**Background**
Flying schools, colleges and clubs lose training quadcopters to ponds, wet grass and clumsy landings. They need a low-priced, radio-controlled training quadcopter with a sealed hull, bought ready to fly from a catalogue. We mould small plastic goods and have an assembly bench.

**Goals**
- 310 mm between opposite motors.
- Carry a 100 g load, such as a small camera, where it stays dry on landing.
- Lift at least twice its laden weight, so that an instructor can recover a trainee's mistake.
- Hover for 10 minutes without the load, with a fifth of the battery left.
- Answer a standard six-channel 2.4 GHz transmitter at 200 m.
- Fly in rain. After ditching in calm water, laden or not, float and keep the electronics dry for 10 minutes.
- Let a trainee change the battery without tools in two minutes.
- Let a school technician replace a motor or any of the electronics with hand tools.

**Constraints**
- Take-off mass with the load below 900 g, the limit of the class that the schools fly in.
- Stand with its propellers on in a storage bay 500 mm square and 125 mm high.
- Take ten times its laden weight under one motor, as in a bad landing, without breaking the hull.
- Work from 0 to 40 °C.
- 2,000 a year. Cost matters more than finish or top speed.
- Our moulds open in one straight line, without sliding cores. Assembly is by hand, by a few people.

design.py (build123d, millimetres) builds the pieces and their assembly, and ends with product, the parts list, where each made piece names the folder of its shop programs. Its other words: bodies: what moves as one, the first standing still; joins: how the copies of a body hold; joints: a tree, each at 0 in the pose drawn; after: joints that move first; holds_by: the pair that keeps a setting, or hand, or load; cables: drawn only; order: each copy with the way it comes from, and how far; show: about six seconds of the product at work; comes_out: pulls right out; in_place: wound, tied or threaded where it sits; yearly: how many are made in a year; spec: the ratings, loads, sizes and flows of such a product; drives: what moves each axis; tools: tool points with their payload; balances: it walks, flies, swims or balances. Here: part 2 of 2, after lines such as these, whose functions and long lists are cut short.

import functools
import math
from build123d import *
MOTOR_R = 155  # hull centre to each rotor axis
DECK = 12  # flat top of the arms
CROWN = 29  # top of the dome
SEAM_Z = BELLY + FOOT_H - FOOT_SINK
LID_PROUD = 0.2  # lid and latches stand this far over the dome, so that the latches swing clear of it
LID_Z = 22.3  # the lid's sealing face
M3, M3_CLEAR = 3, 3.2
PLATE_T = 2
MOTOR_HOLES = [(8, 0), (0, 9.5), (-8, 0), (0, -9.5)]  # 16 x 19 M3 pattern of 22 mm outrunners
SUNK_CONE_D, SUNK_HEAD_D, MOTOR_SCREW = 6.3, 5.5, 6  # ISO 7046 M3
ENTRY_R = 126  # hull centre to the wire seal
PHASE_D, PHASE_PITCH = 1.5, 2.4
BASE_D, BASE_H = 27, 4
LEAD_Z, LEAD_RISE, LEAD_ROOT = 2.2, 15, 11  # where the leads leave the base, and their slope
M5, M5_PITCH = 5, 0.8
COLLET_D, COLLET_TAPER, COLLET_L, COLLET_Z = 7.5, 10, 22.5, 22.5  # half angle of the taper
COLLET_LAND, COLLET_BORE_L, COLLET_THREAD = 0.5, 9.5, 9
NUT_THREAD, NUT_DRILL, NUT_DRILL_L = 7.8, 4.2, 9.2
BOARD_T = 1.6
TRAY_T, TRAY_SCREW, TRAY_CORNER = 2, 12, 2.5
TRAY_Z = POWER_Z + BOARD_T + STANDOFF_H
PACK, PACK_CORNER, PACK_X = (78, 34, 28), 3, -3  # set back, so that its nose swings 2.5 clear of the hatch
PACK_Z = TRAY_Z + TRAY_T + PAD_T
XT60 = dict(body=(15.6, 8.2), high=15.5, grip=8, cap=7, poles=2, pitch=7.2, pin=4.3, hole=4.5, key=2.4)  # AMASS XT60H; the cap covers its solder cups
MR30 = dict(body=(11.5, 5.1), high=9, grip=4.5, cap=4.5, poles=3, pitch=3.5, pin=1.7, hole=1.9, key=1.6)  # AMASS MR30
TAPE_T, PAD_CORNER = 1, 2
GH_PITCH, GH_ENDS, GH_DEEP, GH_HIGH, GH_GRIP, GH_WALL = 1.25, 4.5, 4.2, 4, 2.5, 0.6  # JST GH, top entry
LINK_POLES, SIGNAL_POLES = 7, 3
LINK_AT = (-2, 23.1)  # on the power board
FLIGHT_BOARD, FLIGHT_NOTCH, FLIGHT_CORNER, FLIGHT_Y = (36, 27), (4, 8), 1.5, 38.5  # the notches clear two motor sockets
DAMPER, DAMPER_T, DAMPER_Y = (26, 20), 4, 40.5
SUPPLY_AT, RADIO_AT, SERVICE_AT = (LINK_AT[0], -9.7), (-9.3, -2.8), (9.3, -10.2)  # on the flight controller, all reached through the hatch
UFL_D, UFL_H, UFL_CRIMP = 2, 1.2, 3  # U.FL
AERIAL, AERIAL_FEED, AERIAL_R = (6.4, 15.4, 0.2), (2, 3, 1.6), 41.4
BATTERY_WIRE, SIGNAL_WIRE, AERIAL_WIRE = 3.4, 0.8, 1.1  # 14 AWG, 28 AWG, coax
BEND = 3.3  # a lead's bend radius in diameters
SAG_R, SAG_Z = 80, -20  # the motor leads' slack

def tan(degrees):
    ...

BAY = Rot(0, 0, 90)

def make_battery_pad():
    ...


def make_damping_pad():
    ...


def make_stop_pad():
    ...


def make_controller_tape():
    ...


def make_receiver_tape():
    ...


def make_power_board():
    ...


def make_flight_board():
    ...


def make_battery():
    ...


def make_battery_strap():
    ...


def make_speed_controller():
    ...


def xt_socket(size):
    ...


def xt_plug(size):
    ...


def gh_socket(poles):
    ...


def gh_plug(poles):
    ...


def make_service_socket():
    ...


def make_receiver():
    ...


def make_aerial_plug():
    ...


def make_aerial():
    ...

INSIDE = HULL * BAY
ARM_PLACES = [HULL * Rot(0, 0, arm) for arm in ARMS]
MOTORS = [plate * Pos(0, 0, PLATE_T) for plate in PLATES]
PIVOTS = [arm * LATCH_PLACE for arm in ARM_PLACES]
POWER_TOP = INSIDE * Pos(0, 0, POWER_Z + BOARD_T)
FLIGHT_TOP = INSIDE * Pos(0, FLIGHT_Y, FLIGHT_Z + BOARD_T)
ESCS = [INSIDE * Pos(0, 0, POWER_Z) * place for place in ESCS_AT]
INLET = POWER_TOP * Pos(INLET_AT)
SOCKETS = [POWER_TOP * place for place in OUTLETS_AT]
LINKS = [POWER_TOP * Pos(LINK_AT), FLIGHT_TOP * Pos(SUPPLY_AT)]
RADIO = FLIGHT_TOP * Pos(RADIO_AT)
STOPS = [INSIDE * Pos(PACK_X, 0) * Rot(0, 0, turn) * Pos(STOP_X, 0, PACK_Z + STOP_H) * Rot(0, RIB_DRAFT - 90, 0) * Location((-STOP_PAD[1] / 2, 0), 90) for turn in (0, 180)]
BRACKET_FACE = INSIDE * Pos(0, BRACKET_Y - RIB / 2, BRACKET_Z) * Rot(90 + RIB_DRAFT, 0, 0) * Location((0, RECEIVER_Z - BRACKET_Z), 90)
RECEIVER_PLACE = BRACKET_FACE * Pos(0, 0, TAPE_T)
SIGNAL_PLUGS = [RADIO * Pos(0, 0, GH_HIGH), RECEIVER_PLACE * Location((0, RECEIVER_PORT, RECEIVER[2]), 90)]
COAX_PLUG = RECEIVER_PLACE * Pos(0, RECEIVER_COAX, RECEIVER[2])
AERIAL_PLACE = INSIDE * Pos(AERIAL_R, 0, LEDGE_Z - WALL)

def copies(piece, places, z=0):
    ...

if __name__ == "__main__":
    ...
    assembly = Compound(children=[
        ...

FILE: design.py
        POWER_TOP * Pos(0, 0, -BOARD_T) * make_power_board(),  # Power board-1
        *copies(make_controller_tape(), ESCS),  # Controller tape
        *copies(make_speed_controller(), ESCS, TAPE_T),  # Speed controller
        INLET * xt_socket(XT60),  # Battery socket-1
        INLET * Pos(0, 0, XT60["high"]) * xt_plug(XT60),  # Battery plug-1
        *copies(xt_socket(MR30), SOCKETS),  # Outlet socket
        *copies(xt_plug(MR30), SOCKETS, MR30["high"]),  # Phase plug
        INSIDE * Pos(0, DAMPER_Y, TRAY_Z + TRAY_T) * make_damping_pad(),  # Damping pad-1
        FLIGHT_TOP * Pos(0, 0, -BOARD_T) * make_flight_board(),  # Flight controller-1
        FLIGHT_TOP * Pos(SERVICE_AT) * make_service_socket(),  # Service socket-1
        *copies(gh_socket(LINK_POLES), LINKS),  # Link socket
        *copies(gh_plug(LINK_POLES), LINKS, GH_HIGH),  # Link plug
        RADIO * gh_socket(SIGNAL_POLES),  # Signal socket-1
        *copies(gh_plug(SIGNAL_POLES), SIGNAL_PLUGS),  # Signal plug
        BRACKET_FACE * make_receiver_tape(),  # Receiver tape-1
        RECEIVER_PLACE * make_receiver(),  # Receiver-1
        COAX_PLUG * make_aerial_plug(),  # Aerial plug-1
        AERIAL_PLACE * make_aerial(),  # Aerial-1
        *copies(make_stop_pad(), STOPS),  # Stop pad
        INSIDE * Pos(0, 0, TRAY_Z + TRAY_T) * make_battery_pad(),  # Battery pad-1
        INSIDE * Pos(PACK_X, 0, PACK_Z) * make_battery(),  # Battery-1
        INSIDE * Pos(0, 0, TRAY_Z) * make_battery_strap(),  # Battery strap-1
    ])


# ================================================================ wiring
def spot(place, *at):
    return (place * Pos(*at)).position


def course(radius, points):
    """Points and directions through those corners, each rounded to the radius."""
    ways = [(b - a).normalized() for a, b in zip(points, points[1:])]
    spots = [(points[0], ways[0])]
    for corner, before, after in zip(points[1:], ways, ways[1:]):
        turn = before.get_angle(after)
        start, inward, steps = corner - before * radius * tan(turn / 2), (after - before * before.dot(after)).normalized(), math.ceil(turn / 25)
        for angle in (math.radians(turn * k / steps) for k in range(steps + 1)):
            spots.append((start + (before * math.sin(angle) + inward * (1 - math.cos(angle))) * radius, before * math.cos(angle) + inward * math.sin(angle)))
    inner = [b for a, b in zip(spots, spots[1:]) if (b[0] - a[0]).length > 0.1 and (b[0] - points[-1]).length > 0.1]
    return [spots[0], *inner, (points[-1], ways[-1])]


def cable(d, finish, spots):
    return {"d": d, "finish": finish, "through": [["frame", [round(v, 3) for v in p], [round(v, 4) for v in way]] for p, way in spots]}


def lead(d, finish, *corners):
    return cable(d, finish, course(BEND * d, corners))


def ribbon(colours, *corners):
    """Cores side by side, in a row along the battery."""
    spots, row = course(BEND * SIGNAL_WIRE, corners), spot(BAY, GH_PITCH, 0)
    return [cable(SIGNAL_WIRE, f"{colour} plastic", [(p + row * (k - (len(colours) - 1) / 2), way) for p, way in spots]) for k, colour in enumerate(colours)]


def out_of(plug, x, top, d):
    """The corner over a plug at which its lead turns off, and the lead's end in it."""
    return spot(plug, x, 0, top + (BEND + 0.5) * d), spot(plug, x, 0, top)


def phase_lead(arm, socket, k):
    """From the motor through its sleeve and the seal, and down the arm, with a sag for slack, to its pole of the keyed plug."""
    root = Vector(MOTOR_R - LEAD_ROOT, k * PHASE_D, DECK + PLATE_T + LEAD_Z)
    top = Vector(ENTRY_R, k * PHASE_PITCH, root.Z + (root.X - ENTRY_R) * tan(LEAD_RISE))
    corner, end = out_of(socket, k * MR30["pitch"], MR30["high"] + MR30["grip"] + MR30["cap"], PHASE_D)
    way = (root, top, (ENTRY_R, top.Y, -4), (SAG_R, top.Y, SAG_Z))
    return lead(PHASE_D, "black rubber", *(spot(arm, p) for p in way), corner + spot(Rot(arm.orientation), 12, 0), corner, end)


def battery_lead(pole, *way):
    """From the top of the pack's nose, which keeps it inside the hatch as the pack tilts, to its plug."""
    ends = out_of(INLET, pole * XT60["pitch"] / 2, XT60["high"] + XT60["grip"] + XT60["cap"], BATTERY_WIRE)
    level = ends[0].Z - SEAM_Z
    return lead(BATTERY_WIRE, "red rubber" if pole > 0 else "black rubber", spot(INSIDE, *way[0], PACK_Z + PACK[2]), spot(INSIDE, *way[1], level), *ends)


GH_TOP = GH_HIGH + GH_GRIP
LINK_CORNER, LINK_END = out_of(LINKS[1], 0, GH_TOP, SIGNAL_WIRE)
RADIO_CORNER, RADIO_END = out_of(SIGNAL_PLUGS[1], 0, GH_GRIP, SIGNAL_WIRE)

# Rails
#   11.1 V (12.6 V full), 44 A at full throttle: battery, 14 AWG pair, XT60 (the isolator), planes of the power board. Nothing can switch it off in flight.
#   11.1 V, 11 A each: 20 A fuse, speed controller (20 A) on the power board, keyed MR30 (15 A, 30 A peak), three 20 AWG phases, motor.
#     Motors, leads and speed controllers are all alike; the board's copper crosses phases A and C for rotors 2 and 4, which so turn clockwise.
#   5 V, 0.3 A: 1 A fuse and converter on the power board, seven-core link, flight controller, receiver; on the bench, the USB socket.
#   3.3 V, 0.06 A: regulator on the flight controller, for its processor and its gyro and accelerometer.
#   Like all flight packs, the battery has no guard of its own: the flight controller reads it, warns through the transmitter at 3.5 V a cell and lands at 3.3 V.
#     The speed controllers' own low-voltage limit is set to off. The battery is taken out to be charged.
#   Heat: about 4 W in hover leaves through the hull, 0.1 m2 in the propellers' wash, and warms the inside by under 10 K; the breather lets the air out and in.
# Signals
#   Seven-core link: 5 V, ground, an eleventh of the battery's voltage, and one throttle line to each speed controller, which senses the rotor by its phases.
#   Sticks, arming and kill switch: aerial, receiver, three-core lead, serial input. Kill switch or loss of signal stops all four motors.
#   The battery's voltage goes back to the transmitter by the same core. Firmware and settings, the speed controllers' too, go in by USB through the open hatch.
#   Arming, fault and find-me tones are sounded by the motors, which stand outside the sealed hull.
cables = [
    *(phase_lead(arm, socket, k) for arm, socket in zip(ARM_PLACES, SOCKETS) for k in (-1, 0, 1)),
    battery_lead(1, (31, -9), (20, -17)),
    battery_lead(-1, (29, -3), (16, -13)),
    *ribbon(("red", "black", "orange", "white", "yellow", "green", "blue"), spot(LINKS[0], 0, 0, GH_TOP), LINK_CORNER + spot(BAY, 0, LINK_AT[1] - FLIGHT_Y - SUPPLY_AT[1]), LINK_CORNER, LINK_END),
    *ribbon(("red", "black", "yellow"), spot(RADIO, 0, 0, GH_TOP), spot(RADIO, 0, 0, GH_TOP + 4), RADIO_CORNER - Vector(0, 0, 6), RADIO_CORNER, RADIO_END),
    lead(AERIAL_WIRE, "grey plastic", *(spot(COAX_PLUG, 0, -y, UFL_H) for y in (UFL_CRIMP, 12)), spot(INSIDE, 38, 34, 6), *(spot(AERIAL_PLACE, 0, y, -0.9) for y in (14, AERIAL_FEED[1] / 2))),
]

# ================================================================ product
MOTOR = "brushless outrunner motor 2208, 1200 KV, 11.1 V 14 A, shaft 3"
RED = "#f5281e"
FOUR = range(1, 5)
PACK_PIVOT, PACK_TILT = (-40, 0, -12), 31  # how the battery tilts through the hatch; no lead crosses its way
TRAY_PIVOT, TRAY_TILT = (0, 52, -13), 35  # and the tray, with the flight controller on it
PLUG_LIFT = 13  # how high over its socket a motor's plug comes down the arm
UP, DOWN = [0, 0, 1], [0, 0, -1]


def named(name, count, first=1):
    return [f"{name}-{k}" for k in range(first, first + count)]


def along(place, way=(0, 0, 1)):
    return list((place * Pos(way)).position - place.position)


def thread(male, d, pitch, start, end):
    return {"male": male, "d": d, "pitch": pitch, "from": list(start), "to": list(end)}


def put(names, way=UP, travel=30):
    return {"put": names, "from": way, "travel": travel}


def tilted_in(names, pivot, heading, tilt):
    """Slid in through the hatch at that tilt and laid down about the pivot; heading: where the raised end points in the bay."""
    frame = INSIDE * Location(pivot, heading)
    return {"put": names, "turn": {"at": list(frame.position), "axis": along(frame, (0, -1, 0)), "angle": tilt}, "from": along(frame * Rot(0, -tilt, 0), (1, 0, 0)), "travel": 110}


def fed_in(name, arm, socket):
    """A motor's plug goes through the slot in the deck and down the arm to the hatch."""
    move = spot(arm, ENTRY_R, 0) - socket.position
    return {"put": [name], "path": [[0, 0, PLUG_LIFT], [move.X, move.Y, 0], [0, 0, 30]]}


def motor_part(material, finish, grams, **more):
    return {"bought": MOTOR, "material": material, "finish": finish, "grams": grams, **more}


def stator_parts(k):
    return [f"Motor {part}-{k}" for part in ("base", "stator", "winding", "lead sleeve")] + named("Motor bearing outer ring", 2, 2 * k - 1)


def bell_parts(k):
    return [f"Motor {part}-{k}" for part in ("bell", "flux ring", "magnets", "shaft", "shim", "clip")] + named("Motor bearing inner ring", 2, 2 * k - 1)


def propeller_of(k):
    return f"Propeller {'CCW' if k % 2 else 'CW'}-{(k + 1) // 2}"


product = {
    "name": "Training quadcopter 310 with sealed hull",
    "yearly": 2000,
    "pieces": {
        "Lower shell": {"folder": "lower_shell", "material": "ABS", "finish": f"{RED} paint"},
        "Upper shell": {"folder": "upper_shell", "material": "ABS", "finish": f"{RED} paint"},
        "Hatch lid": {"folder": "hatch_lid", "material": "ABS", "finish": f"{RED} paint"},
        "Latch": {"folder": "latch", "material": "PA6-GF30", "finish": f"{RED} plastic"},
        "Wire seal": {"folder": "wire_seal", "material": "silicone", "finish": "#c9c6d2 plastic"},
        "Latch bush": {"folder": "latch_bush", "material": "brass C360", "finish": "brass"},
        "Tray": {"folder": "tray", "material": "phenolic laminate", "finish": "#7a4a28 plastic"},
        "Battery pad": {"folder": "battery_pad", "material": "rubber EPDM", "finish": "black rubber"},
        "Stop pad": {"folder": "stop_pad", "material": "foam", "finish": "dark grey plastic"},
        "Damping pad": {"folder": "damping_pad", "material": "foam", "finish": "dark grey plastic"},
        "Controller tape": {"folder": "controller_tape", "material": "foam", "finish": "dark grey plastic"},
        "Receiver tape": {"folder": "receiver_tape", "material": "foam", "finish": "dark grey plastic"},
        "Power board": {"folder": "power_board", "material": "FR4", "finish": "green plastic"},
        "Flight controller": {"folder": "flight_controller", "material": "FR4", "finish": "green plastic"},
        "Motor base": motor_part("aluminium", "black anodised", 5.6, threads=[thread(False, M3, 0.5, (*p, 0), (*p, BASE_H)) for p in MOTOR_HOLES]),
        "Motor stator": motor_part("electrical steel", "dark grey paint", 8.9),
        "Motor winding": motor_part("copper", "#c8283c paint", 6.5),
        "Motor lead sleeve": motor_part("polyolefin shrink tube", "black rubber", 0.1),
        "Motor bearing outer ring": motor_part("bearing steel", "steel", 0.6),
        "Motor bearing inner ring": motor_part("bearing steel", "steel", 0.2),
        "Motor shaft": motor_part("stainless steel", "steel", 1.7),
        "Motor shim": motor_part("brass", "brass", 0.04),
        "Motor clip": motor_part("spring steel", "blackened steel", 0.1),
        "Motor bell": motor_part("aluminium", "black anodised", 2.2),
        "Motor flux ring": motor_part("steel", "black paint", 8.1),
        "Motor magnets": motor_part("NdFeB", "nickel", 5.7),
        "Motor plate": {"bought": "cross mount for 22 mm outrunners, 16 x 19 to a 34 circle, 2 thick", "material": "aluminium", "finish": "black anodised", "grams": 2.7},
        "Collet": {"bought": "collet of a propeller adapter, 3 mm shaft to M5", "material": "aluminium", "finish": "black anodised", "grams": 1.3,
                   "threads": [thread(True, M5, M5_PITCH, (0, 0, COLLET_L), (0, 0, COLLET_L - COLLET_THREAD))]},
        "Drive cone": {"bought": "serrated drive cone of a propeller adapter, 3 mm shaft to M5", "material": "aluminium", "finish": "black anodised", "grams": 1},
        "Propeller nut": {"bought": "pointed nut of a propeller adapter, M5", "material": "aluminium", "finish": "black anodised", "grams": 1.5,
                          "threads": [thread(False, M5, M5_PITCH, (0, 0, 0), (0, 0, NUT_THREAD))]},
        "Propeller CCW": {"bought": "propeller 8 x 4.5, anticlockwise, bore 5, balanced", "material": "PA6-GF30", "finish": "#2b2d2f plastic", "grams": 7.5},
        "Propeller CW": {"bought": "propeller 8 x 4.5, clockwise, bore 5, balanced", "material": "PA6-GF30", "finish": "#2b2d2f plastic", "grams": 7.5},
        "Speed controller": {"bought": "brushless speed controller module 20 A, 2 to 4 cells, 25 x 13, varnished, with solder pins", "material": "FR4 in shrink sleeve", "finish": "#2452a8 plastic", "grams": 4.5},
        "Phase plug": {"bought": "MR30 cable connector with cap, male, 3 poles, keyed, 15 A", "material": "PA6 and brass", "finish": "yellow plastic", "grams": 1.2},
        "Battery": {"bought": "lithium polymer battery 3S 11.1 V 2200 mAh 30C, short pack 78 x 34 x 28, with balance socket", "material": "pouch cells in shrink sleeve", "finish": "#3a6fc4 plastic", "grams": 160},
        "Battery strap": {"bought": "hook-and-loop strap 15 x 200", "material": "fabric", "finish": "black fabric", "grams": 2},
        "Battery socket": {"bought": "XT60 board connector, male, 60 A", "material": "PA6 and brass", "finish": "yellow plastic", "grams": 3.3},
        "Battery plug": {"bought": "XT60H cable connector with cap, female, 60 A", "material": "PA6 and brass", "finish": "yellow plastic", "grams": 3.6},
        "Outlet socket": {"bought": "MR30 board connector, upright, female, 3 poles, keyed, 15 A", "material": "PA6 and brass", "finish": "yellow plastic", "grams": 1.2},
        "Signal socket": {"bought": "JST GH header BM03B-GHS-TBT, 3 poles", "material": "PA6", "finish": "white plastic", "grams": 0.15},
        "Signal plug": {"bought": "JST GH plug GHR-03V-S, 3 poles", "material": "PA6", "finish": "white plastic", "grams": 0.1},
        "Link socket": {"bought": "JST GH header BM07B-GHS-TBT, 7 poles", "material": "PA6", "finish": "white plastic", "grams": 0.25},
        "Link plug": {"bought": "JST GH plug GHR-07V-S, 7 poles", "material": "PA6", "finish": "white plastic", "grams": 0.2},
        "Service socket": {"bought": "USB Micro-B board socket, upright, Molex 105133-0001", "material": "stainless steel", "finish": "steel", "grams": 0.3},
        "Receiver": {"bought": "radio receiver 2.4 GHz, six channels, one-wire serial port with telemetry, 5 V 0.2 W, with failsafe and U.FL socket", "material": "FR4 in shrink sleeve", "finish": "black plastic", "grams": 3},
        "Aerial": {"bought": "self-adhesive film antenna 2.4 GHz, 15.4 x 6.4, on coax", "material": "polyimide and copper", "finish": "black plastic", "grams": 0.1},
        "Aerial plug": {"bought": "U.FL plug, crimped on the antenna's coax", "material": "brass", "finish": "gold", "grams": 0.05},
        "Vent": {"bought": "self-adhesive breather patch 10 mm, microporous membrane on a polyester carrier, watertight to 1 m, 0.3 l/min of air at 7 kPa", "material": "PET", "finish": "white plastic", "grams": 0.03},
        "Hatch seal": {"bought": "sponge O-ring 79 x 3, closed-cell silicone foam cord, extra soft, 0.1 N/mm at 27 % squeeze", "material": "silicone foam", "finish": "white rubber", "grams": 0.5},
        "Landing pad": {"bought": "FOOT 10x3"},
        "Insert": {"bought": "INSERT M3x5"},
        "Latch washer": {"bought": "ORING 4x1.5", "material": "rubber EPDM", "finish": "black rubber"},  # the stock 70 Shore A
        "Latch screw": {"bought": "ISO4762 M3x8", "material": "stainless steel 304", "finish": "blackened steel"},
        "Plate screw": {"bought": "ISO7380 M3x8", "material": "stainless steel 304", "finish": "blackened steel"},
        "Motor screw": {"bought": "countersunk screw M3 x 6 to ISO 7046, stainless", "material": "stainless steel 304", "finish": "steel", "grams": 0.3,
                        "threads": [thread(True, M3, 0.5, (0, 0, (M3 - SUNK_CONE_D) / 2), (0, 0, -MOTOR_SCREW))]},
        "Propeller washer": {"bought": "ISO7089 M5", "material": "aluminium", "finish": "black anodised"},
        "Tray screw": {"bought": "ISO7380 M3x12", "material": "stainless steel 304", "finish": "steel"},
        "Standoff": {"bought": "aluminium round spacer M3 x 3, plain, outside 6", "material": "aluminium", "finish": "aluminium", "grams": 0.16},
    },
    "bodies": {
        "frame": ["Lower shell-1", "Upper shell-1"],
        **{f"rotor {k}": [*bell_parts(k), f"Collet-{k}", f"Drive cone-{k}", propeller_of(k), f"Propeller washer-{k}", f"Propeller nut-{k}"] for k in FOUR},
        **{f"latch {k}": [f"Latch-{k}"] for k in FOUR},
        "lid": ["Hatch lid-1"],
    },
    "joins": [
        ["Upper shell-1", "Lower shell-1", "glue"],  # gap-filling methacrylate on 50 cm2 of tapered lap, cured in a clamping fixture
        *([name, "Upper shell-1", "press"] for name in named("Insert", 20)),
        *([name, "Lower shell-1", "press"] for name in named("Insert", 4, 21)),
        *([f"Tray screw-{k}", f"Insert-{20 + k}", "glue"] for k in FOUR),
        *([f"Latch screw-{k}", f"Insert-{16 + k}", "glue"] for k in FOUR),
        *([screw_name, insert, "glue"] for screw_name, insert in zip(named("Plate screw", 16), named("Insert", 16))),
        *([name, f"Motor base-{k}", "glue"] for k in FOUR for name in named("Motor screw", 4, 4 * k - 3)),
        *([f"Propeller nut-{k}", f"Collet-{k}", "glue"] for k in FOUR),
        *([name, "Tray-1", "glue"] for name in named("Standoff", 4)),
        *([name, "Lower shell-1", "glue"] for name in named("Stop pad", 2)),
        ["Vent-1", "Upper shell-1", "glue"],
        *([f"Wire seal-{k}", "Upper shell-1", "snap"] for k in FOUR),
        *([f"Landing pad-{k}", "Lower shell-1", "glue"] for k in FOUR),
        *([f"Collet-{k}", f"Motor shaft-{k}", "clamp"] for k in FOUR),  # shut by the nut drawing its taper into the cone, with no screw across the slit
        *([f"Controller tape-{k}", other, "glue"] for k in FOUR for other in ("Power board-1", f"Speed controller-{k}")),
        ["Battery pad-1", "Tray-1", "glue"],
        ["Damping pad-1", "Tray-1", "glue"],
        ["Flight controller-1", "Damping pad-1", "glue"],
        ["Receiver tape-1", "Upper shell-1", "glue"],
        ["Receiver-1", "Receiver tape-1", "glue"],
        ["Aerial-1", "Upper shell-1", "glue"],
        *([name, "Power board-1", "solder"] for name in ["Battery socket-1", "Link socket-1", *named("Outlet socket", 4), *named("Speed controller", 4)]),
        *([name, "Flight controller-1", "solder"] for name in ("Link socket-2", "Signal socket-1", "Service socket-1")),
        *([f"Phase plug-{k}", f"Outlet socket-{k}", "press"] for k in FOUR),
        *([f"{kind} plug-{k}", f"{kind} socket-{k}", "press"] for kind, k in (("Battery", 1), ("Link", 1), ("Link", 2), ("Signal", 1))),
        *([name, "Receiver-1", "press"] for name in ("Signal plug-2", "Aerial plug-1")),
        ["Battery strap-1", "Battery-1", "tie"],  # drawn tight and closed by its hooks and loops
        ["Battery strap-1", "Battery pad-1", "tie"],  # it passes round pad and tray together
    ],
    "joints": [
        *({"name": f"rotor {k}", "type": "hinge", "on": "frame", "moves": f"rotor {k}", "at": list(motor.position), "axis": UP if k % 2 else DOWN} for k, motor in zip(FOUR, MOTORS)),
        *({"name": f"latch {k}", "type": "hinge", "on": "frame", "moves": f"latch {k}", "at": list(pivot.position), "axis": along(pivot), "holds_by": [f"Latch washer-{k}", f"Latch-{k}"]} for k, pivot in zip(FOUR, PIVOTS)),
        {"name": "hatch", "type": "slide", "on": "frame", "moves": "lid", "at": [0, 0, SEAM_Z + LID_Z], "axis": UP, "range": [0, 40], "comes_out": True, "holds_by": "hand", "after": {f"latch {k}": 90 for k in FOUR}},  # the latches hold it shut; once they are open the seal lifts it, a press on its rim tips it up, and it comes right off
    ],
    # 1200 KV gives 0.008 N m an ampere: 0.08 N m at 11 A, and 9,500 rpm and 5.8 N with this propeller; hover with the payload takes 2 N and 0.027 N m
    "drives": [{"joint": f"rotor {k}", "by": [f"Motor stator-{k}", f"Motor magnets-{k}"], "rated": 0.06, "peak": 0.08, "speed": 57000, "brake": False} for k in FOUR],
    "tools": [{"on": "Hatch lid-1", "at": [0, 0, SEAM_Z + CROWN + LID_PROUD], "payload_kg": 0.1}],
    "balances": True,
    "cables": cables,
    "order": [
        # The hull is glued empty, painted, and tried for leaks with air at 10 kPa, its slots and breather stopped. All else goes in by the hatch, and comes out by it.
        put(["Lower shell-1"]),
        put(named("Insert", 4, 21) + named("Stop pad", 2)),
        {"group": "deck", "steps": [
            put(["Upper shell-1"]),
            put(named("Insert", 16)),
            *(put([f"Insert-{16 + k}"], along(pivot), 15) for k, pivot in zip(FOUR, PIVOTS)),
            put(["Vent-1"], DOWN)]},
        put(["@deck"], UP, 50),
        put(named("Landing pad", 4), DOWN, 10),
        {"group": "power", "steps": [
            put(["Power board-1"]),
            put(["Battery socket-1", "Link socket-1", *named("Outlet socket", 4)], UP, 10),
            put(named("Controller tape", 4), DOWN, 10),
            put(named("Speed controller", 4), DOWN, 10),
            put(["Link plug-1"], UP, 10)]},
        put(["@power"], UP, 70),
        {"group": "control", "steps": [put(["Flight controller-1"]), put(["Link socket-2", "Signal socket-1", "Service socket-1"], UP, 10)]},
        {"group": "tray", "steps": [put(["Tray-1"]), put(named("Standoff", 4), DOWN, 10), put(["Battery pad-1", "Damping pad-1"], UP, 10), put(["@control"])]},
        tilted_in(["@tray"], TRAY_PIVOT, -90, TRAY_TILT),  # the link's free end is drawn up through the tray's window
        put(named("Tray screw", 4), UP, 60),
        {"group": "radio", "steps": [put(["Receiver-1"]), put(["Receiver tape-1"], along(RECEIVER_PLACE, (0, 0, -1)), 10), put(["Signal plug-2", "Aerial plug-1"], along(RECEIVER_PLACE), 10)]},
        {"put": ["@radio"], "path": [along(INSIDE, (0, -20, 0)), [0, 0, 30]]},
        {"put": ["Aerial-1"], "path": [[0, 0, -5], along(INSIDE, (-15, 0, 0)), [0, 0, 20]]},  # it goes in with the receiver, already plugged to it
        put(["Link plug-2"], UP, 45),
        {"put": ["Signal plug-1"], "path": [[0, 0, 15], along(INSIDE, (0, -15, 0)), [0, 0, 30]]},
        # Each motor comes with its seal threaded on its leads and its plug soldered on; the plug goes first, then the seal, then the motor
        *({"group": f"motor {k}", "steps": [put([f"Motor plate-{k}"]), put(stator_parts(k) + bell_parts(k), UP, 10), put(named("Motor screw", 4, 4 * k - 3), DOWN, 10)]} for k in FOUR),
        *(fed_in(f"Phase plug-{k}", arm, socket) for k, arm, socket in zip(FOUR, ARM_PLACES, SOCKETS)),
        put(named("Wire seal", 4)),
        *(put([f"@motor {k}"]) for k in FOUR),
        put(named("Plate screw", 16), UP, 45),
        put(named("Collet", 4), UP, 15),
        put(named("Drive cone", 4)),
        put([propeller_of(k) for k in FOUR]),
        put(named("Propeller washer", 4), UP, 15),
        put(named("Propeller nut", 4), UP, 15),
        tilted_in(["Battery-1"], PACK_PIVOT, 0, PACK_TILT),
        {"put": ["Battery strap-1"], "in_place": "threaded"},  # threaded through the tray before that goes in, and only closed here
        put(["Battery plug-1"], UP, 40),  # it comes on the battery's leads
        put(["Hatch seal-1"], UP, 15),
        put(["Hatch lid-1"], UP, 20),
        *(put([f"{part}-{k}"], along(pivot), 15) for k, pivot in zip(FOUR, PIVOTS) for part in ("Latch bush", "Latch washer", "Latch", "Latch screw")),
    ],
    "show": [
        {"move": {f"latch {k}": 90 for k in FOUR}, "seconds": 0.5},
        {"move": {"hatch": 35}, "seconds": 0.7},
        {"move": {"hatch": 0}, "seconds": 0.6},
        {"move": {f"latch {k}": 0 for k in FOUR}, "seconds": 0.5},
        {"move": {f"rotor {k}": 360 for k in FOUR}, "seconds": 1},
        {"move": {f"rotor {k}": 2880 for k in FOUR}, "seconds": 3, "steady": True},
    ],
    "spec": {
        "grams": 700,
        "volts": 11.1,
        "loads": [{"on": f"Motor base-{k}", "newtons": 6.5, "way": UP} for k in FOUR],  # full thrust on a fresh battery
    },
}
